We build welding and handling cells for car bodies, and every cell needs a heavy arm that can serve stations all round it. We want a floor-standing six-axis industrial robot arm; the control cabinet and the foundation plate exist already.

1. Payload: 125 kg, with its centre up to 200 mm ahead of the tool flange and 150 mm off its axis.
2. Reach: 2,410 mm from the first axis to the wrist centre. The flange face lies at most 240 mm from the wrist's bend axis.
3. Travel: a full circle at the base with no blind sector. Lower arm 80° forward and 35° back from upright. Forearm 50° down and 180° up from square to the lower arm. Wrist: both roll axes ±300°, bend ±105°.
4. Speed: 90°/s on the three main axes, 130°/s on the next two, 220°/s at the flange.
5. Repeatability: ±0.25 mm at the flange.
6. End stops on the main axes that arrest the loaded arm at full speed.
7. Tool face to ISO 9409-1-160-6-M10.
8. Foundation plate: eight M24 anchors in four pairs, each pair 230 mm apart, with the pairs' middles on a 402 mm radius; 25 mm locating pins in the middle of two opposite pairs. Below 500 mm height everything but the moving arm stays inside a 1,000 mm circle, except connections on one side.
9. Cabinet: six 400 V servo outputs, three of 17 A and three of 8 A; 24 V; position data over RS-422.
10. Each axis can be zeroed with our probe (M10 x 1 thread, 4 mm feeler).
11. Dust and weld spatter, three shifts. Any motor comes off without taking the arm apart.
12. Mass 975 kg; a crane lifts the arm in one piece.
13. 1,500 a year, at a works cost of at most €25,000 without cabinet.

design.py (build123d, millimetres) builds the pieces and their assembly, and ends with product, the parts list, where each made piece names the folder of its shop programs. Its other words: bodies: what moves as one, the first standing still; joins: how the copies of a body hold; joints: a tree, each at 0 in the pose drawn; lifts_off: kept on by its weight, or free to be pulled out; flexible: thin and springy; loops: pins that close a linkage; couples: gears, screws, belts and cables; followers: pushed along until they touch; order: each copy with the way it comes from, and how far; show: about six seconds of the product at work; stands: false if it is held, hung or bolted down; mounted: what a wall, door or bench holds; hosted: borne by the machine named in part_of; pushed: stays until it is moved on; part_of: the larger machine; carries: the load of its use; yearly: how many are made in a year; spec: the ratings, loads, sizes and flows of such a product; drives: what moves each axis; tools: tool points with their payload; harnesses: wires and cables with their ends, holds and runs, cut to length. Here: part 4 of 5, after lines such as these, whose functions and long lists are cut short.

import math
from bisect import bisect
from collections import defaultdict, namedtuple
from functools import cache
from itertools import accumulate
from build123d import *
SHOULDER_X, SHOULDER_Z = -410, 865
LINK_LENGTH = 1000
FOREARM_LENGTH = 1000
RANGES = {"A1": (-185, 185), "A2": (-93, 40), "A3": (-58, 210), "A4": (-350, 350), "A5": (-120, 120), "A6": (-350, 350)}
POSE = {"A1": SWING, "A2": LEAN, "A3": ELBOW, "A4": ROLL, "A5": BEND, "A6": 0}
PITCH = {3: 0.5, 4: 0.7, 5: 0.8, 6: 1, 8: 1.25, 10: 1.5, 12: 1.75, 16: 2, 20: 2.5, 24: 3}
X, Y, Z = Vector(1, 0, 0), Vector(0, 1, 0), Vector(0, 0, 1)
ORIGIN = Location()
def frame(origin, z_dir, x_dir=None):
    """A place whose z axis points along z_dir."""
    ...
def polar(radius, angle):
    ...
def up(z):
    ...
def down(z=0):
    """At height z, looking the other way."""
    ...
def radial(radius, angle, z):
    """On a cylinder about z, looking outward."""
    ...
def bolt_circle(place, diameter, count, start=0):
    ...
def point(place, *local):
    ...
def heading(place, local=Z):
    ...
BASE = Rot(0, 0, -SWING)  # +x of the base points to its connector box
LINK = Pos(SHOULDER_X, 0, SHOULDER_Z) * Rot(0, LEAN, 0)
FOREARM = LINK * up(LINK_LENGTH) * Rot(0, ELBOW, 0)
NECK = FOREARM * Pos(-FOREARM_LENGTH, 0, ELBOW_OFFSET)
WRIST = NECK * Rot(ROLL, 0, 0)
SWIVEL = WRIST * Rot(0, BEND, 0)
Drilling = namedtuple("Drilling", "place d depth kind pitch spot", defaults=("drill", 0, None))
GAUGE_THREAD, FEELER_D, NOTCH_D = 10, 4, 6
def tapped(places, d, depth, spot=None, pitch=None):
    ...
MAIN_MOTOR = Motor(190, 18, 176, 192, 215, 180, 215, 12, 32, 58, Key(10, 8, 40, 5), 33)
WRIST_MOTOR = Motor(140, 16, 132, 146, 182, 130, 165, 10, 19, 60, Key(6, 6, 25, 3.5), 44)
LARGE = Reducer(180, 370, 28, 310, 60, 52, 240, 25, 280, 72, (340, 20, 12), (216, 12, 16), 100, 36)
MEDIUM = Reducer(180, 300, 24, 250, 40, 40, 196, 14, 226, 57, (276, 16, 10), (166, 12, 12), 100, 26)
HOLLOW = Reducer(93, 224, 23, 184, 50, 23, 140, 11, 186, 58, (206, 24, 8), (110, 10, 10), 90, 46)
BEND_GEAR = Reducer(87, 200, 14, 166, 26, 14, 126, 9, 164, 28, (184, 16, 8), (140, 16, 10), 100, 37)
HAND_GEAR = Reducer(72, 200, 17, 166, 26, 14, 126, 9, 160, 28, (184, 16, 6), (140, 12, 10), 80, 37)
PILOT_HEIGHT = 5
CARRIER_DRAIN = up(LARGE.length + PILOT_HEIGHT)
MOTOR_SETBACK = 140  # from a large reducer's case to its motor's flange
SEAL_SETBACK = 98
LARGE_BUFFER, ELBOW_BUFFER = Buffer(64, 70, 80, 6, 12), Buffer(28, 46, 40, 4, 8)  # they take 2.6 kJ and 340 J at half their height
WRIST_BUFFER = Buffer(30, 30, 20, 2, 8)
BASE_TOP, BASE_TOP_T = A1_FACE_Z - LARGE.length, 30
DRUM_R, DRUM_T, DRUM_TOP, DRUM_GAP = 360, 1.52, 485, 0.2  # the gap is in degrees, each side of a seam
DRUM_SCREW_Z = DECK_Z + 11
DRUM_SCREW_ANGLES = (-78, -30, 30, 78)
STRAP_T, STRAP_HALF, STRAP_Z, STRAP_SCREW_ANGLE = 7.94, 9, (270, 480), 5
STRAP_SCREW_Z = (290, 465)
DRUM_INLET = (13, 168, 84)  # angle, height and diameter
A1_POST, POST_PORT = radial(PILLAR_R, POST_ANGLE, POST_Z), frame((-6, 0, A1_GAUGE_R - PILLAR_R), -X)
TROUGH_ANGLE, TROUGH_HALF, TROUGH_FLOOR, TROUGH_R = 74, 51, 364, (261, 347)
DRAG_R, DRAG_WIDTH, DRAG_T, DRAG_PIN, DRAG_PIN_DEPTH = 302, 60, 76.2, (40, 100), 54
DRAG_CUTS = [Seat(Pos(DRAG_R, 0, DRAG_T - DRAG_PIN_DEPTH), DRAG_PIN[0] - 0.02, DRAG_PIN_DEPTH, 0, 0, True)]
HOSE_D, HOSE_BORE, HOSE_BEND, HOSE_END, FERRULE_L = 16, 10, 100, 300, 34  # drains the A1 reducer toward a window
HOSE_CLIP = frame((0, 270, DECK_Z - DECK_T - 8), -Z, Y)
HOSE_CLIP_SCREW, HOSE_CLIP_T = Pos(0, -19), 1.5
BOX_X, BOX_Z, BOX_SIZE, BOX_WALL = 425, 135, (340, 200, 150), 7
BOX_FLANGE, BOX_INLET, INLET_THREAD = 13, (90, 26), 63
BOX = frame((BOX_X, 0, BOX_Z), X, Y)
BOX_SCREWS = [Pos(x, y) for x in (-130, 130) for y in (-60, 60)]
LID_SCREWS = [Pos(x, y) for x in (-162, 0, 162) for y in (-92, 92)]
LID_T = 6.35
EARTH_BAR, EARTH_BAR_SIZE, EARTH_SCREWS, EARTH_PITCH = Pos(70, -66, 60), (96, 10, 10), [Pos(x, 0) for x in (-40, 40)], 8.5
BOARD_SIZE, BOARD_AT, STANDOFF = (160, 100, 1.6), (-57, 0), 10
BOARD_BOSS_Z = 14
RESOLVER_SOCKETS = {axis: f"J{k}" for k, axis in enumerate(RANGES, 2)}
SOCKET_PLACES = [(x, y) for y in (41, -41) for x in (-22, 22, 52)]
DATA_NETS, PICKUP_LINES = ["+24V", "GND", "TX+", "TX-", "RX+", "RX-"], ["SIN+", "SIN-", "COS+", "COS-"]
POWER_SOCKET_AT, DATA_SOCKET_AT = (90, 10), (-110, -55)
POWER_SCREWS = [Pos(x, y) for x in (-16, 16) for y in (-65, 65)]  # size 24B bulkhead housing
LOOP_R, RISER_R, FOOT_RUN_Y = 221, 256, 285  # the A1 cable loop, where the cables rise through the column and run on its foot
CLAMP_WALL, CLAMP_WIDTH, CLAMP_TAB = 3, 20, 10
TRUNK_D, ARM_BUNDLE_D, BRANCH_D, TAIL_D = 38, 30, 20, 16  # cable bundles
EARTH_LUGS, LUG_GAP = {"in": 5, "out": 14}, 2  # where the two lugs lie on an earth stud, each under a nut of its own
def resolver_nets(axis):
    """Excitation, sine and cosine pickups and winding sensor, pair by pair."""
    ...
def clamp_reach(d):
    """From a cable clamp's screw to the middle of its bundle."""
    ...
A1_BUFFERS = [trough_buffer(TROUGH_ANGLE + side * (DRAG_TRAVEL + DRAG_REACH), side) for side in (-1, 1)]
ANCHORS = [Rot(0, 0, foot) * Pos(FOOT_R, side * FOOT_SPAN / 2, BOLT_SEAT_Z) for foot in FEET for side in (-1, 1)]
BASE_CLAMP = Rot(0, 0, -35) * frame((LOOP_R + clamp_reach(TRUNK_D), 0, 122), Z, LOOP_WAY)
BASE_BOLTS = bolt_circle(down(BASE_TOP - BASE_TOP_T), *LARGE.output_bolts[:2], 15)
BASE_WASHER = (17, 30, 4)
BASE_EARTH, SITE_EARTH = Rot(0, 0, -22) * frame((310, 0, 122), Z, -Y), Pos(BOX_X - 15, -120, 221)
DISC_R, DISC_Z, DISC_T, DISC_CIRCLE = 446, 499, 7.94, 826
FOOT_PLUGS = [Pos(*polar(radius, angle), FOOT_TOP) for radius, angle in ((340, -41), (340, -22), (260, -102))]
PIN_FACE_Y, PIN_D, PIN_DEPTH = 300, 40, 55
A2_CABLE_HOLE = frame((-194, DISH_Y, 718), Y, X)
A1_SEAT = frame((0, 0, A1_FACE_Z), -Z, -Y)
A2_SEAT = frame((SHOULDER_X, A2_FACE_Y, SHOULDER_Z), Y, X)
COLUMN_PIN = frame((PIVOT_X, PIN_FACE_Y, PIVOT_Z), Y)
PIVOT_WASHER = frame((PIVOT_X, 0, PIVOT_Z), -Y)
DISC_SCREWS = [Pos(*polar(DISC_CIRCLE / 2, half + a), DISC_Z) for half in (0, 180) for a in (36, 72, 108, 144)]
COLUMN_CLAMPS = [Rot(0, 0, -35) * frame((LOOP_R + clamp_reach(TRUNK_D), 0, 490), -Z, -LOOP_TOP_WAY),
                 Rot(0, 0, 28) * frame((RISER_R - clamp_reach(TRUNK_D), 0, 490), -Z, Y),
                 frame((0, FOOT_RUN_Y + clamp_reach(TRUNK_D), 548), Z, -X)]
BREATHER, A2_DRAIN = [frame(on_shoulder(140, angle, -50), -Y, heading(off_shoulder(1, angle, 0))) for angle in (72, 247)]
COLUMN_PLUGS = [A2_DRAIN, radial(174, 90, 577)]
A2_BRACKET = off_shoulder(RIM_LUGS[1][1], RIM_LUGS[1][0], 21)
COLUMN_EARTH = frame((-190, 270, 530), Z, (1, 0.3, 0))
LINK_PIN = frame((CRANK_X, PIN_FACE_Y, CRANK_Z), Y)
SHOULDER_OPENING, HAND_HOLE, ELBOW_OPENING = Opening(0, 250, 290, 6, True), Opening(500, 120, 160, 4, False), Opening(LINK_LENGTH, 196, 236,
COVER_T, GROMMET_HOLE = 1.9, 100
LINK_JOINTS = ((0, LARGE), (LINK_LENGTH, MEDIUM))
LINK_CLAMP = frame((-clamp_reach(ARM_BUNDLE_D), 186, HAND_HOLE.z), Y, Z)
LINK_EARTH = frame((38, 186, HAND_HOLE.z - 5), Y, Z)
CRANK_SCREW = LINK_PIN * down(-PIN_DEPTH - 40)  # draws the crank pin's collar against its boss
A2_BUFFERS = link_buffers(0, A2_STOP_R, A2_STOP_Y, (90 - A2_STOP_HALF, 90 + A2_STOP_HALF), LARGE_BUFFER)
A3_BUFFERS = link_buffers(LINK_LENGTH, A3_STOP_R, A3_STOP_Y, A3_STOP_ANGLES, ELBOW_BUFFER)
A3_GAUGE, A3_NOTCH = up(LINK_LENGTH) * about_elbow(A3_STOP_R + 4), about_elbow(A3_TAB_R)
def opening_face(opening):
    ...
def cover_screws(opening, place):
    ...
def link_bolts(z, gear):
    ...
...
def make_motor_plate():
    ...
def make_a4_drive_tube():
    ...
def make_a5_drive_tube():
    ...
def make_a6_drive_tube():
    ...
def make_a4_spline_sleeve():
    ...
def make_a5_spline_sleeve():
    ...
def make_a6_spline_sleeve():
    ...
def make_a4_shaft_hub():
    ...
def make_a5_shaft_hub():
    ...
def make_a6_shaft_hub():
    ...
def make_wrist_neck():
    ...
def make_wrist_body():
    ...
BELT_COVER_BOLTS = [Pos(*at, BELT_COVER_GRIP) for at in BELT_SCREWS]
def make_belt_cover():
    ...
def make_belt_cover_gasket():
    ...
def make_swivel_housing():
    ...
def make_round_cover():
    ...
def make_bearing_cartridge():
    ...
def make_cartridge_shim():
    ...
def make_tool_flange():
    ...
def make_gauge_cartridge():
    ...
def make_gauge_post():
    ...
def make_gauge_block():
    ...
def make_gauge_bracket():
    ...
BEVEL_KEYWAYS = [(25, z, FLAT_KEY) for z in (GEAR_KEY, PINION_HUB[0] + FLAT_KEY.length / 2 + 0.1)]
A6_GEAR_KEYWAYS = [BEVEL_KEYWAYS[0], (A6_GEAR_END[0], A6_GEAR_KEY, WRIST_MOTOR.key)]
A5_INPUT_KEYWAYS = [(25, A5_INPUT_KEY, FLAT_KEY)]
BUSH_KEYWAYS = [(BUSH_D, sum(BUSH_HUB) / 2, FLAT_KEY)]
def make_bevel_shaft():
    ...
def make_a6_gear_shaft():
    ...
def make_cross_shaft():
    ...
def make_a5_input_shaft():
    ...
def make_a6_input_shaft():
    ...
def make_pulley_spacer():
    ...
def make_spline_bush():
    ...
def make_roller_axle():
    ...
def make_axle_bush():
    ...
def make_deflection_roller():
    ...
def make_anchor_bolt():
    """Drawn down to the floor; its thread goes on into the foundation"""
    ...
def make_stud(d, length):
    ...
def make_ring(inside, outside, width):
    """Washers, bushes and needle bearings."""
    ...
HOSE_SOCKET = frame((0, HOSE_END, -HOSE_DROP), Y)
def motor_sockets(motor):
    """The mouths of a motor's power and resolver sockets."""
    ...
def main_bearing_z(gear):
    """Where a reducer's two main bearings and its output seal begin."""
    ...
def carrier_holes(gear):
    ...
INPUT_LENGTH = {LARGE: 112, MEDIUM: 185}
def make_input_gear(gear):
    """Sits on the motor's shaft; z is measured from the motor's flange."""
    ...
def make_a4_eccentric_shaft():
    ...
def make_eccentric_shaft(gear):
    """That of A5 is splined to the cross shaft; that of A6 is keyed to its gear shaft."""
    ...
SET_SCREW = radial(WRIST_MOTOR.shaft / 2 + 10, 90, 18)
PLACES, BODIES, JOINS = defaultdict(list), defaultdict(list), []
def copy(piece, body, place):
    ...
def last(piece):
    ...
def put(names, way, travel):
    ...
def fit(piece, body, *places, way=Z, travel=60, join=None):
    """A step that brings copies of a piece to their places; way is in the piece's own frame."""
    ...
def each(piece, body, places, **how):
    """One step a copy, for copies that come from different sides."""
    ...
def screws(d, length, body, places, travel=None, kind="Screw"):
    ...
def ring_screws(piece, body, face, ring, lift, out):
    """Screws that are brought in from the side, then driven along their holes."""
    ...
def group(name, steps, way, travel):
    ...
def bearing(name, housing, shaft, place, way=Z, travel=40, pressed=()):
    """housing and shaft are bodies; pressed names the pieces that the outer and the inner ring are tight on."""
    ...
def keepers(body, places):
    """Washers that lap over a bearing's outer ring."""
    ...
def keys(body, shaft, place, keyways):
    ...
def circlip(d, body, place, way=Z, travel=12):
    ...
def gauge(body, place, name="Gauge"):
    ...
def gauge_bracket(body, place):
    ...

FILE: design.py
def buffers(name, body, places, screw_length=None):
    spec, steps = BUFFERS[name], []
    for at in places:
        plate, pad = [copy(f"{name} buffer {part}", body, at) for part in ("plate", "pad")]
        JOINS.append([pad, plate, "glue"])  # bonded by its maker
        steps.append(put([plate, pad], heading(at), 14))
        if screw_length:
            steps.append(screws(spec.screw, screw_length, body, [at * up(spec.plate)], spec.height + screw_length))
    return steps


def splined_pulley(body, place, shaft, shaft_body):
    """A pulley on its bush, with the bearing that goes on the nose of a hollow shaft."""
    steps = [{"put": [copy("Spline bush", body, place)]}, *keys(body, "Spline bush", place, BUSH_KEYWAYS), fit("Bush pulley", body, place, way=-Z, join=("Spline bush", "press")),
             bearing("Hub bearing", body, shaft_body, place * up(BUSH_POCKET[0]), -Z, pressed=["Spline bush", shaft])]
    return group(f"{body} pulley", steps, heading(place), 40)


def through_well(step, forward):
    """The step's pieces come down the well of the wrist body, and then back onto their shaft."""
    return {"put": step["put"], "path": [list(heading(WRIST, X * -forward)), list(heading(WRIST, Y * 240))]}


def reducer(name, seat, case_body, carrier_body, carrier_seat=None, shaft=None):
    """A cycloidal reducer as it is delivered, and the O-ring on its spigot."""
    low, high, seal = main_bearing_z(REDUCERS[name])
    parts = [copy(f"{name} reducer case", case_body, seat), copy(f"{name} reducer carrier", carrier_body, carrier_seat or seat),
             *[copy(f"{name} reducer main bearing", case_body, seat * up(z)) for z in (low, high)], copy(f"{name} reducer seal", case_body, seat * down(seal + 6))]
    if shaft:
        parts.append(copy(f"{name} reducer eccentric shaft", *shaft))
    if REDUCERS[name] is HOLLOW:
        parts.append(copy("A4 reducer shaft seal", carrier_body, carrier_seat * down(A4_SEAL_Z + 8)))
    return [{"put": parts}, fit(f"O-ring {REDUCERS[name].spigot - 5}x3", case_body, seat * up(-10), way=-Z, travel=90)]


def case_screws(gear, length, body, seat, kind="Screw"):
    circle, count, d = gear.case_bolts
    return screws(d, length, body, bolt_circle(seat * up(gear.flange_t), circle, count), kind=kind)


def motor(name, axis, body, place):
    spec, rotor = MOTORS[name], f"{axis} rotor"
    parts = [copy(f"{name} motor {part}", rotor if part == "rotor" else body, place) for part in ("stator", "rotor", "brake", "resolver")]
    DRIVEN_BY[axis] = parts[:2]
    return [{"put": parts}, *keys(rotor, f"{name} motor rotor", place, [(spec.shaft, spec.key_z, spec.key)])]


def motor_screws(spec, body, place, length):
    return screws(spec.screw, length, body, bolt_circle(place * down(-spec.flange_t), spec.circle, 4, 45), spec.length + 40)


def motor_plugs(spec, axis, body, place):
    steps = []
    for (plug, (_, reach)), mouth in zip(PLUGS.items(), motor_sockets(spec)):
        steps.append(fit(plug, body, place * mouth, travel=14))
        PLUG_ENDS[axis, plug] = (DRIVEN_BY[axis][0], last(plug), place * mouth * up(reach))
    return steps


def main_motor(axis, gear, body, place, screw_length):
    length = INPUT_LENGTH[REDUCERS[gear]]
    steps = [*motor("Main", axis, body, place), fit(f"{gear} reducer input gear", f"{axis} rotor", place),
             screws(8, screw_length, f"{axis} rotor", [place * up(length - 13)])]
    return [*group(f"{axis} motor", steps, -heading(place), length + 130), motor_screws(MAIN_MOTOR, body, place, 35), *motor_plugs(MAIN_MOTOR, axis, body, place)]

def wrist_motor(axis):
    place = FOREARM * WRIST_MOTORS[axis]
    steps = motor("Wrist", axis, "forearm", place)
    if axis in PLATE_SEATS:
        pulley = place * (down if axis == "A4" else up)(FOREARM_LENGTH + WRIST_MOTORS[axis].position.X - REAR_BELT_Z[axis])
        seat = FOREARM * PLATE_SEATS[axis]
        slots = [seat * at * up(MOTOR_PLATE[2]) for at in PLATE_SCREWS]
        steps += [fit("Motor plate", "forearm", seat, way=-Z, travel=80), motor_screws(WRIST_MOTOR, "forearm", place, 25),
                  put([copy("Motor pulley", f"{axis} rotor", pulley)], heading(place), 60), fit("Set screw M6x10", f"{axis} rotor", pulley * SET_SCREW, travel=40)]
        steps = [*group(f"{axis} motor", steps, -heading(place), 90), *ring_screws("Plate washer", "forearm", seat * up(MOTOR_PLATE[2]), PLATE_SCREWS, 40, 120),
                 screws(8, 25, "forearm", [at * up(1.6) for at in slots], 240)]
    else:
        steps += [*group("A6 shaft", drive_shaft(axis, "A6 rotor"), heading(place), 70), fit("Set screw M6x10", "A6 rotor", SHAFT_LINE * A6_SET_SCREW, travel=40)]
        steps = [*group(f"{axis} motor", steps, -heading(place), 760), motor_screws(WRIST_MOTOR, "forearm", place, 30)]
    return [*steps, *motor_plugs(WRIST_MOTOR, axis, "forearm", place)]


def drive_shaft(axis, body):
    """TIG welded in a jig that holds sleeve and hub in line."""
    tube = f"{axis} drive tube"
    return [{"put": [copy(tube, body, SHAFT_LINE)]}, fit(f"{axis} spline sleeve", body, SHAFT_LINE, way=-Z, join=(tube, "weld")),
            fit(f"{axis} shaft hub", body, SHAFT_LINE, join=(tube, "weld"))]


def clamp(name, d, body, place):
    steps = [fit(f"Cable clamp {d}", body, place, travel=30), screws(8, 16, body, [place * up(CLAMP_WALL - 1)])]
    HOLDS[name] = {"by": last(f"Cable clamp {d}"), "at": list(point(place, 0, clamp_reach(d), d / 2 + CLAMP_WALL)), "along": list(heading(place, X))}
    return steps


def earth_stud(body, place):
    step = fit("Earth stud", body, place, travel=20)
    EARTH_STUDS[body] = (last("Earth stud"), place)
    return step


REDUCERS = {"Large": LARGE, "A3": MEDIUM, "A4": HOLLOW, "A5": BEND_GEAR, "A6": HAND_GEAR}
MOTORS = {"Main": MAIN_MOTOR, "Wrist": WRIST_MOTOR}
BUFFERS = {"Large": LARGE_BUFFER, "Elbow": ELBOW_BUFFER, "Wrist": WRIST_BUFFER}
PLUGS = {"Power plug": (28, 64), "Resolver plug": (27, 58)}
DRIVEN_BY, PLUG_ENDS, HOLDS, EARTH_STUDS = {}, {}, {}, {}
SHAFT_LINE = NECK * frame((0, 0, 0), X, -Y)
BOX_PLACE = BASE * BOX
BOARD_PLACE = BOX_PLACE * Pos(*BOARD_AT, BOARD_BOSS_Z + STANDOFF)
LID = BOX_PLACE * up(BOX_SIZE[2] + GASKET_T)


def a1_drain():
    port, clip = BASE * up(BASE_TOP - PILOT_HEIGHT), BASE * HOSE_CLIP
    hose = [copy("Drain hose stud", "base", port * up(-FERRULE_L)), copy("Drain hose", "base", port), copy("Drain hose socket", "base", port * HOSE_SOCKET)]
    return [*group("drain hose", [{"put": hose}, fit("Oil plug", "base", port * HOSE_SOCKET * up(FERRULE_L), travel=16)], -Z, 460),
            fit("Hose clip", "base", clip), screws(6, 12, "base", [clip * HOSE_CLIP_SCREW * up(HOSE_CLIP_T)], kind="Button screw")]


def base_and_column():
    block = BASE * Rot(0, 0, TROUGH_ANGLE) * up(TROUGH_FLOOR)
    steps = [{"put": [copy("Base frame", "base", BASE)]}, *clamp("base", TRUNK_D, "base", BASE * BASE_CLAMP), *buffers("Large", "base", [BASE * at for at in A1_BUFFERS], 25),
             earth_stud("base", BASE * BASE_EARTH), fit("Earth stud", "base", BASE * SITE_EARTH, travel=20)]
    stop = [{"put": [copy("Drag block", "dragged stop", block)]},
            fit("Drag pin", "dragged stop", block * DRAG_CUTS[0].place * up(DRAG_PIN[1]), join=("Drag block", "press"))]
    column = [{"put": [copy("Column", "column", ORIGIN)]}, *group("A1 reducer", reducer("Large", A1_SEAT, "column", "base", BASE * A1_SEAT), -Z, 150),
              case_screws(LARGE, 45, "column", A1_SEAT),
              *[step for name, at in zip(("loop", "under", "foot"), COLUMN_CLAMPS) for step in clamp(name, TRUNK_D, "column", at)]]
    steps += [*group("dragged stop", stop, Z, 100), *group("column", column, Z, 120), fit("Base washer", "base", *[BASE * at for at in BASE_BOLTS]),
              screws(16, 60, "base", [BASE * at * up(BASE_WASHER[2]) for at in BASE_BOLTS]), *a1_drain(), earth_stud("column", COLUMN_EARTH)]
    for turn, way in ((0, Y), (180, Y)):
        steps.append(fit("Disc half", "column", Rot(0, 0, turn) * up(DISC_Z), way=way, travel=500))
    steps += [screws(6, 16, "column", [*[at * up(DISC_T) for at in DISC_SCREWS], *FOOT_PLUGS], 18, "Painted button screw"),
              *group("A2 reducer", reducer("Large", A2_SEAT, "column", "link arm", LINK * Pos(-SHOULDER_X, 0, -SHOULDER_Z) * A2_SEAT), Y, 150),
              case_screws(LARGE, 45, "column", A2_SEAT),
              *each("Oil plug", "column", COLUMN_PLUGS, travel=16), fit("Oil plug", "link arm", A2_SEAT * CARRIER_DRAIN, travel=16),
              fit("Breather", "column", BREATHER, travel=11), *gauge_bracket("column", A2_BRACKET)]
    for axis, seat in (("A1", A1_SEAT), ("A2", A2_SEAT)):
        steps += [fit("Input seal 45", "column", seat * up(-SEAL_SETBACK - 8), way=-Z, join=("Column", "press")),
                  *main_motor(axis, "Large", "column", seat * up(-MOTOR_SETBACK), 55)]
    return steps


def link_and_forearm():
    seat = FOREARM * A3_SEAT
    link = [{"put": [copy("Link arm", "link arm", LINK)]}, *buffers("Large", "link arm", [LINK * at for at in A2_BUFFERS], 25),
            *buffers("Elbow", "link arm", [LINK * at for at in A3_BUFFERS], 16),
            *gauge("link arm", LINK * A3_GAUGE), fit("Crank pin", "link arm", LINK * LINK_PIN, travel=70, join=("Link arm", "press")),
            screws(16, 65, "link arm", [LINK * CRANK_SCREW], 130), *clamp("link", ARM_BUNDLE_D, "link arm", LINK * LINK_CLAMP), earth_stud("link arm", LINK * LINK_EARTH)]
    forearm = [{"put": [copy("Forearm", "forearm", FOREARM)]}, fit("Input seal 25", "forearm", FOREARM * A3_SEAL, travel=100, join=("Forearm", "press")),
               *group("A3 reducer", reducer("A3", seat, "forearm", "link arm", LINK * up(LINK_LENGTH) * A3_SEAT), Y, 120), case_screws(MEDIUM, 45, "forearm", seat),
               *each("Oil plug", "forearm", [FOREARM * at for at in FOREARM_PLUGS], travel=30),
               bearing("Tube bearing 60", "forearm", "A4 shaft", FOREARM * TUBE_BEARING, travel=100, pressed=["Forearm"]),
               *keepers("forearm", [FOREARM * at for at in BEARING_KEEPERS]),
               *[step for k, (at, d) in enumerate(FOREARM_CLAMPS) for step in clamp(f"arm{k + 1}", d, "forearm", FOREARM * at)],
               earth_stud("forearm", FOREARM * FOREARM_EARTH)]
    return [*group("link arm", link, Y, 120), screws(16, 55, "link arm", [LINK * at for at in link_bolts(*LINK_JOINTS[0])], 200),
            *group("forearm", forearm, -Y, 120), screws(12, 50, "link arm", [LINK * at for at in link_bolts(*LINK_JOINTS[1])], 200),
            *main_motor("A3", "A3", "forearm", FOREARM * A3_MOTOR, 130)]


def bevel_cartridge(name, body, place, pinion=False):
    """A mitre gear on its shaft and two bearings, preloaded on the bench. The pinion's set has the swivel's support bearing, the pulley, and seals that keep the oil from the belts."""
    shaft, gear, keyways = ("Bevel shaft", "Mitre pinion", BEVEL_KEYWAYS) if pinion else ("A6 gear shaft", "Mitre gear", A6_GEAR_KEYWAYS)
    steps = [{"put": [copy("Bearing cartridge", "swivel", place)]}]
    if pinion:  # pressed on flush, while the bare cartridge stands on the anvil
        steps.append(bearing("Support bearing", "wrist", "swivel", WRIST * SUPPORT_SEAT, pressed=[None, "Bearing cartridge"]))
    steps.append(fit("Cartridge shim", "swivel", place * up(CARTRIDGE_FACE), way=-Z))
    if pinion:
        steps += [fit("Cartridge seal", "swivel", place * down(CARTRIDGE.inside[1][2]), join=("Bearing cartridge", "press")),
                  fit("O-ring 63x3", "swivel", place * up(CARTRIDGE.grooves[0][1] + 2), way=-Z)]
    steps.append(bearing("Bearing 7005", "swivel", body, place * up(CARTRIDGE_Z[0]), -Z, pressed=["Bearing cartridge"]))
    rings = [last("Bearing 7005 inner ring")]
    steps += [bearing("Bearing 7005", "swivel", body, place * up(CARTRIDGE_Z[2] - 12), pressed=["Bearing cartridge"]), fit(shaft, body, place, travel=120)]
    JOINS.extend([ring, last(shaft), "press"] for ring in rings + [last("Bearing 7005 inner ring")])
    steps += [fit("Pulley spacer", body, place)] if pinion else []
    steps += [*keys(body, shaft, place, keyways), fit(gear, body, place, way=-Z, travel=40, join=(shaft, "press")), circlip(25, body, place * up(GEAR_CLIP), -Z)]
    if pinion:
        steps += [fit("Cross shaft seal", body, place * down(BEVEL_SHAFT.inside[0][2]), join=(shaft, "press")),
                  fit("Wrist pulley", body, place * up(WRIST_BELTS["A6"][1]), join=(shaft, "press"))]
    steps.append(fit("Shaft nut", body, place * up(PINION_HUB[1] if pinion else CARTRIDGE_Z[2])))
    aside, step = group(name, steps, heading(place), 160)
    if pinion:  # it twists into mesh
        step = {"put": step["put"], "path": [list(heading(place) * way) for way in (8, 152)], "lead": -MITRE_LEAD, "at": list(place.position)}
    return [aside, step, screws(6, 25, "swivel", [place * at for at in CARTRIDGE_BOLTS], 80)]


def swivel():
    bend, hand, pad = SWIVEL * A5_SEAT, SWIVEL * A6_SEAT, SWIVEL * GAUGE_PAD
    flange = hand * up(HAND_GEAR.length)
    return [{"put": [copy("Swivel housing", "swivel", SWIVEL)]}, *bevel_cartridge("A6 gear set", "A6 gear", SWIVEL * CARTRIDGES[1]),
            *group("A6 reducer", reducer("A6", hand, "swivel", "flange", shaft=("A6 gear", hand)), heading(hand), 60), case_screws(HAND_GEAR, 30, "swivel", hand),
            fit("Tool flange", "flange", flange, travel=20), screws(10, 20, "flange", [flange * at for at in FLANGE_BOLTS]),
            *group("A5 reducer", reducer("A5", bend, "swivel", "wrist", WRIST * A5_SEAT, ("A5 cross shaft", bend * Rot(0, 0, 90))), heading(bend), 60),
            case_screws(BEND_GEAR, 30, "swivel", bend, "Painted screw"), *each("Oil plug", "swivel", [SWIVEL * at for at in SWIVEL_PLUGS]),
            fit("Gauge block", "swivel", pad), screws(6, 12, "swivel", [pad * at * up(6) for at in GAUGE_BLOCK_SCREWS], kind="Painted screw"),
            *gauge("swivel", pad * A6_GAUGE)]


def wrist_neck():
    """The neck goes over the A4 reducer from behind; turning A4 brings each of its screws clear of the belt case for the key."""
    seat = NECK * A4_SEAT
    dowel, diamond = [NECK_RING[k] * down(-NECK_LENGTH - DOWEL_LENGTH / 2) for k in NECK_DOWELS]
    neck = [{"put": [copy("Wrist neck", "forearm", seat)]}, fit("Input seal 45", "forearm", seat * up(NECK_FLOOR - 9), travel=100, join=("Wrist neck", "press")),
            fit("Dowel", "forearm", seat * dowel, join=("Wrist neck", "press")),
            fit("Diamond pin", "forearm", seat * frame(diamond.position, -Z, dowel.position - diamond.position), join=("Wrist neck", "press")),
            fit("Oil plug", "forearm", seat * NECK_PLUG)]
    return [*group("neck", neck, heading(SHAFT_LINE), 200),
            *ring_screws("Painted screw M8x35", "forearm", seat * up(HOLLOW.flange_t), [at for k, at in enumerate(NECK_RING) if k not in TIE_SCREWS], 36, 200)]


def wrist_inputs():
    """The A4 reducer, with the A5 input shaft that passes through it. A lip seal at each end of its hollow shaft keeps the oil from the belts."""
    seat, line = NECK * A4_SEAT, SHAFT_LINE
    return [*reducer("A4", seat, "forearm", "wrist", WRIST * A4_SEAT, ("A4 shaft", line * down(NECK_X))),
            bearing("Bearing 6005", "wrist", "A5 shaft", line * up(WRIST_BELTS["A5"][0] - PULLEY_HUB[0]), -Z, pressed=["A4 reducer carrier"]),
            fit("Bore snap ring", "wrist", WRIST * A4_SEAT * up(NOSE_SEAT[1]), travel=12),
            fit("A5 input shaft", "A5 shaft", line, travel=320, join=("Bearing 6005 inner ring", "press")),
            fit("Needle bearing 30", "A4 shaft", line * up(A4_INPUT_SPLINE[1] - 16), travel=90, join=("A4 reducer eccentric shaft", "press")),
            *[{"put": step["put"], "path": [list(Vector(step["from"]) * 4), list(heading(line) * -70)]} for step in keys("A5 shaft", "A5 input shaft", line, A5_INPUT_KEYWAYS)],
            fit("Needle bearing 15", "A5 shaft", line * up(A5_INPUT.inside[-1][1]), join=("A5 input shaft", "press"))]


def driving_pulleys():
    """Too large for the wrist body's rear opening, they go in from the belt side; the A6 input shaft follows from behind."""
    line, (front, rear) = SHAFT_LINE, A6_CLIPS
    steps = [through_well(fit("Wrist pulley", "A5 shaft", line * down(WRIST_BELTS["A5"][0]), join=("A5 input shaft", "press")), 68),
             through_well(circlip(25, "A5 shaft", line * up(A5_INPUT_CLIP)), 55)]
    aside, step = splined_pulley("A6 rotor", line * down(WRIST_BELTS["A6"][0]), "A5 input shaft", "A5 shaft")
    return [*steps, aside, through_well(step, 16), fit("A6 input shaft", "A6 rotor", line, travel=370), fit("Thrust washer", "A6 rotor", line * down(rear), way=-Z),
            circlip(THIN_D, "A6 rotor", line * up(rear), travel=70), through_well(circlip(THIN_D, "A6 rotor", line * down(front)), 8)]


def rollers(axis):
    """They go into the slack belt, and are drawn out into its corners until the axle passes."""
    place, steps = WRIST * Pos(*AXLES[axis]), []
    for level, side, end in (("lower", -1, down), ("upper", 1, up)):
        body, at = f"{axis} {level} roller", place * end(side * STRAND_Z)
        parts = [{"put": [copy("Deflection roller", body, at)]}, bearing("Roller bearing", body, "wrist", at * up(ROLLER_LIP), pressed=["Deflection roller"])]
        moves = ((X + Y) * -(ROLLER_FLANGE + 0.4), Z * -side * 25, Y * 80)
        steps += [{"group": body, "steps": parts}, {"put": [f"@{body}"], "path": [list(heading(WRIST, move)) for move in moves]}]
    steps.append(fit("Roller axle", "wrist", place, travel=180))
    for z in AXLE_CLIPS:
        moves = [Z * math.copysign(2.5, -z)] * (abs(z) < STRAND_Z) + [(X * -0.3 + Y) * 70]
        steps.append({"put": [copy(f"Circlip {THIN_D}", "wrist", place * up(z) * Rot(0, 0, 90))], "path": [list(heading(WRIST, move)) for move in moves]})
    top = place * BUSH_SEATS[1] * up(BUSH_FLANGE)
    return [*steps, *each("Axle bush", "wrist", [place * seat for seat in BUSH_SEATS]), fit("Keeper washer", "wrist", top),
            screws(6, 16, "wrist", [top * up(1.6)], kind="Painted button screw")]


def wrist():
    cross, cheek, face = SWIVEL * CARTRIDGES[0], WRIST * CHEEK_FACE, WRIST * BELT_FACE
    bolts = [WRIST * A4_SEAT * hole.place for hole in carrier_holes(HOLLOW)]
    return [*wrist_inputs(), fit("Wrist body", "wrist", WRIST, way=-X, travel=140), fit("Bonded seal", "wrist", *bolts, travel=170),
            screws(10, 100, "wrist", [at * up(SEALING_RING_T) for at in bolts], 270), *driving_pulleys(), *wrist_neck(),
            *buffers("Wrist", "wrist", [WRIST * at for at in WRIST_BUFFERS]),
            *group("swivel", swivel(), heading(SWIVEL, -X), 240), *bevel_cartridge("A6 pinion set", "A6 pinion", cross, pinion=True),
            *keepers("wrist", [WRIST * at for at in SUPPORT_KEEPERS]),
            fit("Cross shaft", "A5 cross shaft", cross, travel=300), circlip(THIN_D, "A5 cross shaft", cross * down(CROSS_CLIPS[0]), travel=50),
            fit("O-ring 92x3", "wrist", cheek * up(-CHEEK_T - 3.8)), fit("Round cover", "wrist", cheek), screws(10, 45, "wrist", [cheek * at for at in ROUND_COVER_BOLTS], kind="Painted screw"),
            *splined_pulley("A5 cross shaft", cross * up(WRIST_BELTS["A5"][1]), "Bevel shaft", "A6 pinion"), circlip(THIN_D, "A5 cross shaft", cross * up(CROSS_CLIPS[1])),
            *[{"put": [copy(f"{axis} wrist belt", "wrist", WRIST)], "in_place": "threaded"} for axis in WRIST_BELTS], *rollers("A6"), *rollers("A5"),
            fit("Belt cover gasket", "wrist", face), fit("Belt cover", "wrist", face * up(GASKET_T)),
            screws(6, 30, "wrist", [face * up(GASKET_T) * at for at in BELT_COVER_BOLTS]),
            fit("Wrist cap", "wrist", WRIST * WRIST_CAP, join=("Wrist body", "press")), *gauge("wrist", WRIST * A5_GAUGE)]


def wrist_drives():
    back = heading(SHAFT_LINE)
    steps = [*group("wrist", wrist(), -back, 60),
             *ring_screws("Painted screw M8x180", "forearm", NECK * A4_SEAT * up(HOLLOW.flange_t), [NECK_RING[k] for k in TIE_SCREWS], 182, 200),
             *gauge_bracket("forearm", NECK * A4_SEAT * A4_BRACKET)]
    for axis, z in REAR_BELT_Z.items():
        body, hub = f"{axis} shaft", f"{axis} shaft hub"
        shaft = [*drive_shaft(axis, body), fit("Shaft pulley", body, SHAFT_LINE * up(z), way=Z if axis == "A4" else -Z, travel=740, join=(hub, "press"))]  # shrunk on
        if axis == "A4":
            shaft.append(bearing("Tube bearing 40", body, "A5 shaft", SHAFT_LINE * up(A4_HUB.inside[-1][1]), pressed=[hub]))
        JOINS.append([last(hub), last(f"Tube bearing {60 if axis == 'A4' else 40} inner ring"), "press"])
        steps += group(body, shaft, back, 820)
    for axis, turn in (("A4", -90), ("A5", 90)):
        steps.append({"put": [copy("Motor belt", "forearm", SHAFT_LINE * up(REAR_BELT_Z[axis]) * Rot(0, 0, turn))], "in_place": "threaded"})
    return [*steps, *[step for axis in ("A4", "A5", "A6") for step in wrist_motor(axis)], fit("Forearm cap", "forearm", FOREARM * FOREARM_CAP, join=("Forearm", "press")),
            fit("Window cap", "forearm", *[FOREARM * at for at in BELT_WINDOWS], travel=16, join=("Forearm", "press"))]

def counterbalance():
    head, rod, crank = CYLINDER * up(MANIFOLD_Z), CYLINDER * up(EYE_SPAN - ROD_EYE_LENGTH - ROD_LENGTH), CYLINDER * up(EYE_SPAN) * Rot(0, 180, 0)
    gland, piston, vessel = head * up(MANIFOLD_T), rod * up(-PISTON_L), head * Pos(*ACCUMULATOR_AT)

    def eye(name, body, place, length, join=None):
        return [fit("Stud M20x45", body, place * up(length + 25), way=-Z), fit(name, body, place, way=-Z, join=join)]

    def band(name, body, place, groove):
        return {"put": [copy(f"{name} guide band", body, place * up(groove[1] + 0.1))], "in_place": "wound"}

    plunger = [{"put": [copy("Piston rod", "piston", rod)]}, fit("Stud M20x45", "piston", rod * up(25), way=-Z), fit("Piston", "piston", piston, way=-Z),
               fit("Piston seal", "piston", piston * up(PISTON.grooves[1][1]), way=-Z), *[band("Piston", "piston", piston, groove) for groove in PISTON.grooves[::2]]]
    guide, seal, wiper = GLAND.recesses
    packing = [{"put": [copy("Gland", "cylinder", gland)]}, fit("Rod seal", "cylinder", gland * down(seal[2])), fit("Rod wiper", "cylinder", gland * up(wiper[1])),
               band("Rod", "cylinder", gland, guide), fit("O-ring 63x2", "cylinder", gland * up(-6.5), way=-Z)]
    tube = [{"put": [copy("Cylinder barrel", "cylinder", CYLINDER)]}, fit("Manifold", "cylinder", head, join=("Cylinder barrel", "weld")),  # MAG
            fit("Cylinder cap", "cylinder", CYLINDER, way=-Z, join=("Cylinder barrel", "weld")), *eye("Cylinder eye", "cylinder", CYLINDER, EYE_LENGTH, ("Cylinder cap", "weld")),
            bearing("Eye bearing", "cylinder", "column", CYLINDER * EYE_SIDES[0] * up(-EYE_BEARING[2] / 2), pressed=["Cylinder eye"]),
            *each("Snap ring", "cylinder", [CYLINDER * side * up(SNAP_RING_Y) for side in EYE_SIDES], travel=12), fit("Grease nipple", "cylinder", CYLINDER * GREASE_PORT, travel=12),
            fit("Vent filter", "cylinder", CYLINDER * VENT, travel=20),
            *group("plunger", plunger, heading(CYLINDER), 360), *group("gland", packing, heading(CYLINDER), 220),
            screws(8, 30, "cylinder", bolt_circle(gland * up(GLAND_T), *GLAND_SCREWS, 30)), *eye("Rod eye", "piston", crank, ROD_EYE_LENGTH),
            bearing("Rod bearing", "piston", "link arm", crank * EYE_SIDES[0] * up(-ROD_BEARING[2] / 2), pressed=["Rod eye"]),
            fit("Bore circlip", "piston", crank * ROD_EYE_GROOVE.place, travel=12),
            fit("Filling valve", "cylinder", head * FILL_PORT), *each("Sealing ring 12", "cylinder", [head * GAUGE_PORT, head * RELIEF_PORT]),
            fit("Pressure gauge", "cylinder", head * GAUGE_PORT * up(SEALING_RING_T)), fit("Rupture disc", "cylinder", head * RELIEF_PORT * up(SEALING_RING_T)),
            fit("Sealing ring 20", "cylinder", vessel * down()), fit("Accumulator", "cylinder", vessel * down(), travel=20),
            fit("Accumulator guard", "cylinder", CYLINDER * frame((0, ACCUMULATOR_AT[1], 0), Y, Z), way=Y, travel=200),
            screws(8, 16, "cylinder", [vessel * up(MANIFOLD_T + GUARD_T)]), screws(8, 16, "cylinder", [vessel * down(-ACCUMULATOR_L - GUARD_T)])]
    pivot_clip, crank_clip = [up(pin.grooves[0][1] + 0.1) for pin in (PIVOT_PIN, CRANK_PIN)]
    return [fit("Pivot pin", "column", COLUMN_PIN, travel=70, join=("Column", "press")), fit("Pivot washer", "column", PIVOT_WASHER),
            screws(16, 280, "column", [PIVOT_WASHER * up(8)]), *group("counterbalance", tube, Y, 220),
            circlip(PIN_D, "column", COLUMN_PIN * pivot_clip), circlip(PIN_D, "link arm", LINK * LINK_PIN * crank_clip)]


def link_cover_steps(name, opening):
    face = LINK * opening_face(opening)
    steps = [fit(name, "link arm", face, travel=10), screws(6, 12, "link arm", cover_screws(opening, face * up(COVER_T)), kind="Button screw")]
    return steps + [fit("Grommet", "link arm", face, travel=20)] if opening.grommet else steps


def drum_screws(half):
    return [*each("Button screw M6x12", "base", [half * radial(DRUM_R, a, DRUM_SCREW_Z) for a in DRUM_SCREW_ANGLES], travel=14),
            *[screws(6, 8, "base", [half * radial(DRUM_R, side * (90 - STRAP_SCREW_ANGLE), z) for z in STRAP_SCREW_Z], kind="Button screw") for side in (-1, 1)]]


def cable_ways():
    """What the harness is threaded through and plugged into. The rear half of the drum is set on in front and turned round, and the straps slide in behind its edges."""
    inlet = BOX_PLACE * Pos(*BOX_INLET)
    box = [{"put": [copy("Connector box", "base", BOX_PLACE)]}, fit("Cable gland", "base", inlet, way=-Z), fit("Gland nut", "base", inlet * up(BOX_WALL), travel=160)]
    HOLDS["gland"] = {"by": last("Cable gland"), "at": list(point(inlet, 0, 0, -14)), "along": list(heading(inlet, -Z))}
    return [*link_cover_steps("Shoulder cover", SHOULDER_OPENING), *link_cover_steps("Elbow cover", ELBOW_OPENING),
            {**fit("Rear drum half", "base", BASE, way=-X, travel=900), "turn": {"at": [0, 0, 0], "axis": list(Z), "angle": 180}},
            *[{**fit("Drum strap", "base", BASE * Rot(0, 0, 90 * side), way=X, travel=200), "turn": {"at": [0, 0, 0], "axis": list(Z), "angle": side * (STRAP_HALF + 3)}} for side in (-1, 1)],
            *drum_screws(BASE),
            fit("Drum grommet", "base", BASE, way=Vector(polar(1, DRUM_INLET[0])), travel=12),
            *group("connector box", box, heading(BOX_PLACE), 60), screws(8, 20, "base", [BOX_PLACE * at * up(BOX_WALL) for at in BOX_SCREWS], 180),
            fit("Standoff", "base", *[BOX_PLACE * at for at in BOARD_POSTS], travel=160), fit("Resolver board", "base", BOARD_PLACE, travel=160),
            screws(3, 6, "base", [BOX_PLACE * at * up(STANDOFF + BOARD_SIZE[2]) for at in BOARD_POSTS], 160),
            fit("Earth bar", "base", BOX_PLACE * EARTH_BAR, travel=110), screws(5, 20, "base", [BOX_PLACE * at * up(EARTH_BAR_SIZE[2]) for at in EARTH_POSTS], 110)]


def last_covers():
    power, data, front = LID * Pos(*POWER_SOCKET_AT, LID_T), LID * Pos(*DATA_SOCKET_AT, LID_T), BASE * Rot(0, 0, 180)
    lid = [{"put": [copy("Box lid", "base", LID)]}, fit("Power socket", "base", power), screws(4, 10, "base", [power * up(4) * at for at in POWER_SCREWS], 40),
           fit("Data socket", "base", data), fit("Socket nut", "base", data * down(-LID_T))]
    drum = [{"put": [copy("Front drum half", "base", front)]}, fit("Wear strip", "base", front, way=-X, travel=380, join=("Front drum half", "glue"))]
    return [fit("Lid gasket", "base", LID * up(-GASKET_T), travel=20), *group("box lid", lid, heading(LID), 60),
            screws(6, 16, "base", [LID * at * up(LID_T) for at in LID_SCREWS], kind="Button screw"),
            *link_cover_steps("Hand hole cover", HAND_HOLE), *group("front drum half", drum, heading(front, X), 900), *drum_screws(front),
            fit("Gauge post", "base", BASE * A1_POST, travel=40, join=("Base frame", "press")), *gauge("base", BASE * A1_POST * POST_PORT, "Base gauge")]


def anchoring():
    """On site, once the finished robot stands on its foundation."""
    return [*ring_screws("Anchor washer", "base", BASE, ANCHORS, 40, 400), *ring_screws("Anchor bolt", "base", BASE * up(4), ANCHORS, 60, 400)]


# The base stands on trestles, so that the screws of the A1 reducer are reached from below.
# Screws in reducers, shafts and the counterbalance, the studs and the axle bushes go in with thread locker, which has no join
ORDER = [*base_and_column(), *link_and_forearm(), *wrist_drives(), *cable_ways(), *counterbalance(), *last_covers(), *anchoring()]


# ================================================================ the product
ORANGE, BLACK = "#e2701a paint", "black paint"
# Forearm, wrist body and swivel housing are A356-T6: the foundry heat-treats them before they are machined
IRON, ALLOY, SHEET, WELDABLE = "ductile iron", "aluminium A356", "mild steel S235", "structural steel S355"
C45, TEMPERED, SHAFTING, CASE_STEEL = "steel C45", "alloy steel 42CrMo4", "hardened shaft steel", "case-hardening steel 16MnCr5"
RUBBER = ("rubber", "black rubber")
POLYURETHANE = ("TPU", "black rubber")
GAUGE_STUD, BUSH_STUD = tapped([up(-2.5)], GAUGE_THREAD, 9.5), tapped([up(-2.5)], BUSH_THREAD, BUSH_SEAT - AXLE_HALF - 2.5, pitch=1.5)
BEVEL_THREAD, A6_GEAR_THREAD = [tapped([up(shaft.outside[1][2])], SHAFT_NUT[0], shaft.outside[1][2] - shaft.grooves[-1][2], pitch=1.5) for shaft in (BEVEL_SHAFT, A6_GEAR_SHAFT)]
MOTOR_DATA = {"Main": ("AC servo motor, 190 mm flange, 27 N m, 3000 rpm, 400 V 17 A, with 24 V holding brake and resolver", (16000, 5200, 3000, 150)),
              "Wrist": ("AC servo motor, 140 mm flange, 11 N m, 3000 rpm, 400 V 8 A, with 24 V holding brake and resolver", (7800, 2300, 1300, 150))}
REDUCER_DATA = {"Large": ("cycloidal reducer, 180 to 1, 4400 N m, with tapered roller main bearings for 15000 N m of tilt", (22500, 32500, 3100, 200, 640)),
                "A3": ("cycloidal reducer, 180 to 1, 3100 N m, with main bearings", (12500, 21000, 1000, 110, 760)),
                "A4": ("hollow cycloidal reducer, 93 to 1, 1100 N m, with main bearings", (6200, 9300, 450, 60, 620)),
                "A5": ("flat cycloidal reducer, 87 to 1, 950 N m, with main bearings", (2700, 4600, 270, 45, 300)),
                "A6": ("flat cycloidal reducer, 72 to 1, 650 N m, with main bearings", (3500, 4700, 270, 45, 380))}
BEARING_DATA = {"Bearing 6005": ("BEARING 6005", 52, 28), "Roller bearing": ("double-row ball bearing 3002-2RS, 15 x 32 x 13", 29, 15),
                "Bearing 7005": ("angular contact ball bearing 7005-B-2RS, 25 x 47 x 12", 48, 26), "Hub bearing": ("ball bearing 61904-2RS C3, 20 x 37 x 9", 24, 13),
                "Support bearing": ("thin section bearing 61820-2RS C3, 100 x 125 x 13", 170, 140),
                "Tube bearing 60": ("thin section bearing 61812-2RS C4, 60 x 78 x 10", 60, 43), "Tube bearing 40": ("ball bearing 61908-2RS C4, 40 x 62 x 12", 72, 42),
                "Eye bearing": ("full-complement roller bearing SL04 5008-PP, 40 x 68 x 38, sealed, with snap ring grooves", 350, 185),
                "Rod bearing": ("spherical roller bearing BS2-2208-2RS, 40 x 80 x 28, sealed and greased", 380, 190)}
BUFFER_DATA = {"Large": ("polyurethane stop buffer 64 x 70 x 80, 90 Shore A, on a steel plate", 200, 370),
               "Elbow": ("polyurethane stop buffer 28 x 46 x 40, 90 Shore A, on a steel plate", 38, 48),
               "Wrist": ("polyurethane stop buffer 30 x 20 on a steel plate, stud M8x10", 15, 15)}
DRAIN_HOSE = "oil hose 10 x 16 with crimped M16x1.5 swivel stud and socket"
SCREW_CLASSES = {"M10x45": " 10.9", "M12x50": " 12.9", "M16x55": " 10.9"}  # their flanges carry the peak torque of A2 and A3 by friction; other cap screws are 8.8
BRIGHT_SCREWS = ("M10x25", "M10x30", "M12x35", "M16x280")  # on the motors' flanges and the counterbalance's pivot


def thread(place, d, to, male=False, pitch=None):
    return {"male": male, "d": d, "pitch": pitch or PITCH[d], "from": list(place.position), "to": list(point(place, 0, 0, to))}


def made(folder, material, finish, cuts=(), male=False, holes=()):
    threads = [thread(cut.place, cut.d, -cut.depth, male and cut in cuts, cut.pitch) for cut in [*cuts, *holes] if isinstance(cut, Drilling) and cut.kind == "tap"]
    return {"folder": folder, "material": material, "finish": finish, **({"threads": threads} if threads else {})}


def bought(name, grams, material="steel", finish="steel", threads=()):
    return {"bought": name, "grams": grams, "material": material, "finish": finish, **({"threads": threads} if threads else {})}


def drive_units():
    units = {}
    for name, (title, (stator, rotor, brake, resolver)) in MOTOR_DATA.items():
        spec = MOTORS[name]
        units[f"{name} motor stator"] = bought(title, stator, "aluminium", BLACK, [thread(at, 23, 10, True, 1) for at in motor_sockets(spec)])
        units[f"{name} motor rotor"] = bought(title, rotor, threads=[thread(up(spec.shaft_l), 8, -20)] * (spec is MAIN_MOTOR))
        units[f"{name} motor brake"], units[f"{name} motor resolver"] = bought(title, brake), bought(title, resolver, finish="copper")
    for name, (title, (case, carrier, race, seal, shaft)) in REDUCER_DATA.items():
        gear = REDUCERS[name]
        units[f"{name} reducer case"] = bought(title, case, finish=ORANGE)
        units[f"{name} reducer carrier"] = bought(title, carrier, finish=ORANGE, threads=[thread(h.place, h.d, -h.depth, pitch=h.pitch) for h in carrier_holes(gear) if h.kind == "tap"])
        units[f"{name} reducer main bearing"], units[f"{name} reducer seal"] = bought(title, race), bought(title, seal, *RUBBER)
        units[f"{name} reducer {'input gear' if gear in INPUT_LENGTH else 'eccentric shaft'}"] = bought(title, shaft)
    for name, (title, outer, inner) in BEARING_DATA.items():
        units[f"{name} outer ring"], units[f"{name} inner ring"] = bought(title, outer), bought(title, inner)
    for name, (title, plate, pad) in BUFFER_DATA.items():
        units[f"{name} buffer plate"] = bought(title, plate, finish="blackened steel", threads=[thread(ORIGIN, 8, -10, True)] * (name == "Wrist"))
        units[f"{name} buffer pad"] = bought(title, pad, *POLYURETHANE)
    units["A4 reducer shaft seal"] = bought(REDUCER_DATA["A4"][0], 24, *RUBBER)
    return units


def standard_parts():
    kinds = {"Screw": lambda size: {"bought": f"ISO4762 {size}{SCREW_CLASSES.get(size, '')}", "finish": "zinc steel" if size in BRIGHT_SCREWS else "blackened steel"},
             "Painted screw": lambda size: {"bought": f"ISO4762 {size}", "finish": ORANGE},
             "Button screw": lambda size: {"bought": f"ISO7380 {size}", "finish": "zinc steel"},
             "Painted button screw": lambda size: {"bought": f"ISO7380 {size}", "finish": ORANGE},
             "O-ring": lambda size: {"bought": f"ORING {size}", "material": "rubber NBR"},
             "Key": lambda size: {"bought": f"parallel key DIN 6885 A {size}", "material": "steel", "finish": "steel"},
             "Circlip": lambda size: {"bought": f"shaft circlip for {size} mm", "material": "spring steel", "finish": "blackened steel", "flexible": True},
             "Cable clamp": lambda size: bought(f"rubber-lined P-clip {size} mm, M8", 40, finish="blackened steel")}
    return {piece: kinds[kind](size) for piece in PLACES for kind, _, size in [piece.rpartition(" ")] if kind in kinds}


def hinge(name, on, moves, place, axis=Z):
    span = {"range": [end - POSE[name] for end in RANGES[name]]} if name in RANGES else {}
    return {"name": name, "type": "hinge", "on": on, "moves": moves, "at": list(place.position), "axis": list(heading(place, axis)), **span}


def spindle(body, on, place, axis=Z):
    return hinge(body, on, body, place, axis)


def geared(follows, drive, ratio, shaft, carrier):
    return {"follows": follows, "drive": drive, "ratio": ratio, "between": [shaft, carrier], "unit": True}


def belted(follows, drive, wheels, belt):
    return {"follows": follows, "drive": drive, "between": wheels, "belt": belt}


def drive(axis, rated, peak, speed, **more):
    return {"joint": axis, "by": DRIVEN_BY[axis], "rated": rated, "peak": peak, "speed": speed, "brake": True, **more}


# ================================================================ wiring
# The cabinet holds the six servo amplifiers, the brake outputs and the two-channel stop circuit, which takes the power off drives and brakes.
# Rails: 3 x 400 V from each amplifier, 17 A for A1 to A3 and 8 A for A4 to A6; 24 V, 1 A for each brake; 24 V, 0.5 A for the resolver board,
#   which makes 12 V for the excitation and 3.3 V for its logic.
# Motor of axis n: 40 A contacts 3n - 2 to 3n of the power socket; its brake: 10 A contacts 2n - 1 and 2n; both through that axis's motor cable to its power plug.
# Resolver and winding sensor of axis n: socket J(n + 1) of the board, through that axis's resolver cable to its resolver plug.
# Board: J1, through the data link to the data socket.
# Earth, in 10 mm2: the leading contact of the socket's frame, which also bonds the lid, to the earth bar, where the six motor earths end;
#   from there to a stud on the base, and on across A1, A2 and A3 to studs on column, link arm and forearm.
#   A stud beside the box takes the cell's own 16 mm2 bonding conductor, as a second way to earth.
# The twelve screens end all round in the box's gland, and in the metal plugs at the motors.
def spot(place, *local):
    return list(point(place, *local))


def way_points(place, *points):
    return [spot(place, *local) for local in points]


def breakout(place, where, along):
    return {"at": spot(place, *where), "along": list(heading(place, Vector(along).normalized()))}


def covered(cover, *via):
    return {"via": list(via), "cover": cover}


def motor_cores(axis):
    """Net, pin of the motor's plug, colour, mm2, amps, and the terminal in the box."""
    size, amps = (1.5, 8) if axis in WRIST_MOTORS else (4, 17)
    n = list(RANGES).index(axis)
    return [*[(f"{phase}_{axis}", pin, colour, size, amps, f"power.{3 * n + k}") for k, (phase, pin, colour) in enumerate(zip("UVW", (1, 2, 6), ("black", "brown", "grey")), 1)],
            *[(f"BRAKE{pole}_{axis}", 3 + k, colour, 0.75, 1, f"brakes.{2 * n + k}") for k, (pole, colour) in enumerate(zip("+-", ("red", "blue")), 1)],
            (f"PE_{axis}", 3, "green-yellow", size, 0, f"earth bar.{n + 1}")]


def motor_cable(axis):
    cores = motor_cores(axis)
    return {"kind": f"4x{cores[0][3]}+2x0.75 screened robot cable", "d": 10 if axis in WRIST_MOTORS else 12.5, "from": "jackets", "to": f"{axis} power",
            "cores": [[net, net, str(pin), f"{colour} {size} mm2", amps] for net, pin, colour, size, amps, _ in cores]}


def resolver_cable(axis):
    colours = ("white", "brown", "green", "yellow", "grey", "pink", "blue", "red")
    return {"kind": "8x0.14 screened robot cable, twisted pairs", "d": 5.4, "from": f"{axis} board", "to": f"{axis} resolver",
            "cores": [[net, str(pin), str(pin), colour, 0.05] for pin, (net, colour) in enumerate(zip(resolver_nets(axis), colours), 1)]}


def a1_loop():
    """A U that lies round the neck of the base, with one leg on the deck and one under the column; it glides on its spiral guard."""
    low, high, turn = HOLDS["base"]["at"][2], HOLDS["loop"]["at"][2], -96
    radius = (high - low) / 2
    bend = [(turn - math.degrees(across / LOOP_R), low + radius + rise) for across, rise in (polar(radius, a) for a in range(-90, 91, 30))]
    legs = range(15, turn, -20)
    return [[*polar(LOOP_R, angle), z] for angle, z in [*[(a, low) for a in legs], *bend, *[(a, high) for a in legs[:3:-1]]]]


SOCKET_BACK = LID * Pos(*POWER_SOCKET_AT, LID_T - 18)
ENDS = {
    **{name: {"on": "Box lid-1", "drawn": "Power socket-1", "by": f"heavy-duty {count}", "amps": amps, "at": spot(SOCKET_BACK, 0, y, 0), "out": list(heading(LID, -Z))}
       for name, count, amps, y in (("power", 18, 40, 18), ("brakes", 12, 10, -12))},
    "frame": {"on": "Power socket-1", "by": "ferrule", "at": spot(SOCKET_BACK, 0, -50, 0), "out": list(heading(LID, -Z))},
    "earth bar": {"on": "Earth bar-1", "by": "ferrule", "pitch": EARTH_PITCH, "at": spot(BOX_PLACE * EARTH_BAR, 0, EARTH_BAR_SIZE[1] / 2, EARTH_BAR_SIZE[2] / 2),
                  "out": list(heading(LID, Y)), "row": list(heading(LID, X))},
    **{f"{body} earth {lug}": {"on": stud, "by": "ring M8", "at": spot(place, 0, 0, z), "out": list(heading(place, X)), "row": list(heading(place))}
       for body, (stud, place) in EARTH_STUDS.items() for lug, z in EARTH_LUGS.items() if (body, lug) != ("forearm", "out")},
    "jackets": {"by": "strip", **breakout(BOX_PLACE, (*BOX_INLET, 44), Z)},
    **{f"{axis} board": {"board": "Resolver board-1", "ref": ref, "keyed": "numbered sleeves"} for axis, ref in RESOLVER_SOCKETS.items()},
    **{f"{axis} {plug.split()[0].lower()}": {"on": stator, "drawn": drawn, "by": "M23 6" if plug == "Power plug" else "M23 12", "keyed": "cut to length, numbered sleeves",
                                             "at": spot(place), "out": list(heading(place))} for (axis, plug), (stator, drawn, place) in PLUG_ENDS.items()},
}
BREAKOUTS = {"inlet": breakout(BOX_PLACE, (*BOX_INLET, 18), -Z), "column": breakout(Pos(*HOLDS["foot"]["at"]), (-60, 0, 0), -X),
             "dish": breakout(A2_CABLE_HOLE, (0, 0, 0), -Z),
             "crest": breakout(FOREARM, (135, -85, 312), (0.35, -0.9, -0.25)), "flank": breakout(FOREARM, (170, -142, 240), (0.35, -0.1, -0.9))}
RUNS = [
    ["power", 145, spot(BOX_PLACE, 128, 40, 92), "jackets"], ["brakes", 150, spot(BOX_PLACE, 128, -5, 92), "jackets"], ["jackets", 115, spot(BOX_PLACE, 84, 5, 76), "earth bar"],
    ["frame", 170, spot(BOX_PLACE, 120, -30, 90), "earth bar"], ["jackets", 26, "inlet"], ["inlet", 32, "gland"],
    *[[f"{axis} board", length, *way_points(BOX_PLACE, (BOARD_AT[0] + x + 20, 0.9 * y, 90 - x / 3), (55, 22 + y / 3, 98 - x / 3)), "inlet"]
      for axis, (x, y), length in zip(RANGES, SOCKET_PLACES, (300, 225, 175, 310, 238, 195))],
    covered("ties", "gland", 325, *way_points(BASE, (352, 76, 162), (298, 0, 152), (242, -76, 146)), "base"),
    covered("spiral", "base", 1160, *a1_loop(), "loop"), covered("ties", "loop", 270, "under"),
    covered("ties", "under", 320, [*polar(RISER_R, 60), 512], "foot"), ["foot", 60, "column"],
    ["column", 580, [-125, 245, 600], [-110, 170, 690], [-112, 90, 765], [-128, -30, 778], "A1 power"],
    ["column", 600, [-120, 250, 605], [-98, 175, 700], [-104, 90, 800], [-105, -60, 836], "A1 resolver"],
    covered("ties", "foot", 425, [-70, 280, 572], [-150, 235, 610], [-186, 110, 700], "dish"),
    ["dish", 520, [-186, -125, 690], [-210, -190, 635], [-270, -198, 630], [-302, -198, 705], "A2 power"],
    ["dish", 575, [-184, -135, 700], [-208, -205, 640], [-268, -235, 640], [-302, -254, 730], "A2 resolver"],
    covered("braid", "column", 1255, [-190, 345, 590], [-330, 440, 650], [-405, 470, 770],
            *way_points(LINK, (0, 400, -12), (0, 302, 5), (0, 228, 110), (0, 206, 300)), "link"),
    covered("braid", "link", 1390, *way_points(LINK, (0, 208, 720), (0, 230, 895)),
            *way_points(FOREARM, (0, 302, -5), (-10, 395, 30), (-85, 435, 145), (-240, 395, 215), (-380, 290, 195), (-380, 175, 112)), "arm1"),
    covered("ties", "arm1", 408, *way_points(FOREARM, (-150, 108, 205), (-10, 85, 274)), "arm2"),
    covered("ties", "arm2", 155, "crest"), ["crest", 107, "flank"], ["flank", 95, "arm3"], covered("ties", "arm3", 161, "arm4"),
    ["flank", 290, *way_points(FOREARM, (195, -180, 160), (180, -225, 90)), "A3 power"],
    ["flank", 320, *way_points(FOREARM, (185, -195, 165), (150, -280, 92)), "A3 resolver"],
    ["crest", 245, *way_points(FOREARM, (190, -142, 280), (255, -108, 243)), "A4 power"],
    *[[hold, length, *way_points(FOREARM, (222, -134, z + 22), (268, -94, z + 2)), end]
      for hold, length, end, z in (("flank", 190, "A4 resolver", 178), ("arm3", 180, "A6 power", 74), ("arm3", 235, "A6 resolver", 24),
                                   ("arm4", 170, "A5 power", -86), ("arm4", 235, "A5 resolver", -136))],
    *[run for lug, z in EARTH_LUGS.items() for run in (
        ["base", 150, spot(BASE, 222, -150, 128 + z), spot(BASE, 258, -165, 124 + z), f"base earth {lug}"],
        ["column", 132, f"column earth {lug}"],
        ["link", 138, spot(LINK, 8, 197 + z / 2, 548), spot(LINK, 32, 188 + z, 550), f"link arm earth {lug}"])],
    ["arm1", 150, *way_points(FOREARM, (-234, 128, 128), (-222, 120, 85)), "forearm earth in"],
]
EARTH_WIRES = [("frame.1", "earth bar.7"), ("earth bar.8", "base earth in.1"), ("base earth out.1", "column earth in.1"),
               ("column earth out.1", "link arm earth in.1"), ("link arm earth out.1", "forearm earth in.1")]
HARNESSES = [
    {"name": "Arm harness", "after": "@counterbalance", "ends": ENDS, "holds": {**HOLDS, **BREAKOUTS}, "runs": RUNS,
     "wires": [*[["PE", start, end, "10 mm2 flex green-yellow"] for start, end in EARTH_WIRES],
               *[[net, f"jackets.{net}", terminal, f"{size} mm2 {colour}", amps] for axis in RANGES for net, _, colour, size, amps, terminal in motor_cores(axis)]],
     "cables": [cable(axis) for cable in (motor_cable, resolver_cable) for axis in RANGES]},
    {"name": "Data link", "after": "@counterbalance",
     "ends": {"board": {"board": "Resolver board-1", "ref": "J1"},
              "socket": {"on": "Box lid-1", "drawn": "Data socket-1", "by": "M23 12", "at": spot(LID, *DATA_SOCKET_AT, LID_T - 14), "out": list(heading(LID, -Z))}},
     "runs": [{"via": ["board", 170, spot(BOX_PLACE, -118, 15, 88), "socket"], "cover": "twisted"}],
     "wires": [[net, f"board.{pin}", f"socket.{pin}", f"AWG24 {colour}", 0.5 if pin < 3 else 0.03]
               for pin, (net, colour) in enumerate(zip(DATA_NETS, ("red", "black", "white", "brown", "green", "yellow")), 1)]},
]

PISTON_BACK = EYE_SPAN - ROD_EYE_LENGTH - ROD_LENGTH - PISTON_L


def placed(piece, shape):
    return [place * shape for place in PLACES[piece]]


if __name__ == "__main__":
    assembly = Compound(children=[
        *placed("Base frame", make_base_frame()),  # Base frame
        *placed("Drag block", make_drag_block()),  # Drag block
        *placed("Front drum half", make_front_drum_half()),  # Front drum half
        *placed("Rear drum half", make_rear_drum_half()),  # Rear drum half
        *placed("Drum strap", make_drum_strap()),  # Drum strap
        *placed("Connector box", make_connector_box()),  # Connector box
        *placed("Box lid", make_box_lid()),  # Box lid
        *placed("Lid gasket", make_lid_gasket()),  # Lid gasket
        *placed("Resolver board", make_resolver_board()),  # Resolver board
        *placed("Column", make_column()),  # Column
        *placed("Disc half", make_disc_half()),  # Disc half
        *placed("Link arm", make_link_arm()),  # Link arm
        *placed("Shoulder cover", make_shoulder_cover()),  # Shoulder cover
        *placed("Hand hole cover", make_hand_hole_cover()),  # Hand hole cover
        *placed("Elbow cover", make_elbow_cover()),  # Elbow cover
        *placed("Cylinder barrel", make_cylinder_barrel()),  # Cylinder barrel
        *placed("Cylinder cap", make_cylinder_cap()),  # Cylinder cap
        *placed("Manifold", make_manifold()),  # Manifold
        *placed("Gland", make_gland()),  # Gland
        *placed("Piston", make_piston()),  # Piston
        *placed("Piston rod", make_piston_rod()),  # Piston rod
        *placed("Cylinder eye", make_cylinder_eye()),  # Cylinder eye
        *placed("Pivot pin", make_pivot_pin()),  # Pivot pin
        *placed("Pivot washer", make_pivot_washer()),  # Pivot washer
        *placed("Accumulator guard", make_accumulator_guard()),  # Accumulator guard
        *placed("Forearm", make_forearm()),  # Forearm
        *placed("Motor plate", make_motor_plate()),  # Motor plate
        *placed("A4 drive tube", make_a4_drive_tube()),  # A4 drive tube
        *placed("A4 spline sleeve", make_a4_spline_sleeve()),  # A4 spline sleeve
        *placed("A4 shaft hub", make_a4_shaft_hub()),  # A4 shaft hub
        *placed("A5 drive tube", make_a5_drive_tube()),  # A5 drive tube
        *placed("A5 spline sleeve", make_a5_spline_sleeve()),  # A5 spline sleeve
        *placed("A5 shaft hub", make_a5_shaft_hub()),  # A5 shaft hub
        *placed("A6 drive tube", make_a6_drive_tube()),  # A6 drive tube
        *placed("A6 spline sleeve", make_a6_spline_sleeve()),  # A6 spline sleeve
        *placed("A6 shaft hub", make_a6_shaft_hub()),  # A6 shaft hub
        *placed("Wrist neck", make_wrist_neck()),  # Wrist neck
        *placed("Wrist body", make_wrist_body()),  # Wrist body
        *placed("Belt cover", make_belt_cover()),  # Belt cover
        *placed("Belt cover gasket", make_belt_cover_gasket()),  # Belt cover gasket
        *placed("Swivel housing", make_swivel_housing()),  # Swivel housing
        *placed("Round cover", make_round_cover()),  # Round cover
        *placed("Bearing cartridge", make_bearing_cartridge()),  # Bearing cartridge
        *placed("Tool flange", make_tool_flange()),  # Tool flange
        *placed("Gauge cartridge", make_gauge_cartridge()),  # Gauge cartridge
        *placed("Base gauge cartridge", make_gauge_cartridge()),  # Base gauge cartridge
        *placed("Gauge post", make_gauge_post()),  # Gauge post
        *placed("Gauge block", make_gauge_block()),  # Gauge block
        *placed("Gauge bracket", make_gauge_bracket()),  # Gauge bracket
        *placed("Bevel shaft", make_bevel_shaft()),  # Bevel shaft
        *placed("Cross shaft", make_cross_shaft()),  # Cross shaft
        *placed("A5 input shaft", make_a5_input_shaft()),  # A5 input shaft
        *placed("A6 input shaft", make_a6_input_shaft()),  # A6 input shaft
        *placed("Roller axle", make_roller_axle()),  # Roller axle
        *placed("Axle bush", make_axle_bush()),  # Axle bush
        *placed("Deflection roller", make_deflection_roller()),  # Deflection roller
        *placed("Spline bush", make_spline_bush()),  # Spline bush
        *placed("A6 gear shaft", make_a6_gear_shaft()),  # A6 gear shaft
        *placed("Pulley spacer", make_pulley_spacer()),  # Pulley spacer
        *placed("Cartridge shim", make_cartridge_shim()),  # Cartridge shim
        *placed("Rod eye", make_rod_eye()),  # Rod eye
        *placed("Crank pin", make_crank_pin()),  # Crank pin
        *placed("Anchor bolt", make_anchor_bolt()),  # Anchor bolt
        *placed("Anchor washer", make_ring(25, 44, 4)),  # Anchor washer
        *placed("Set screw M6x10", make_stud(6, 10)),  # Set screw M6x10
        *placed("Stud M20x45", make_stud(20, 45)),  # Stud M20x45

        *placed("Large reducer input gear", make_input_gear(LARGE)),  # Large reducer input gear
        *placed("A3 reducer input gear", make_input_gear(MEDIUM)),  # A3 reducer input gear
        *placed("A4 reducer eccentric shaft", make_a4_eccentric_shaft()),  # A4 reducer eccentric shaft
        *placed("A5 reducer eccentric shaft", make_eccentric_shaft(BEND_GEAR)),  # A5 reducer eccentric shaft
        *placed("A6 reducer eccentric shaft", make_eccentric_shaft(HAND_GEAR)),  # A6 reducer eccentric shaft
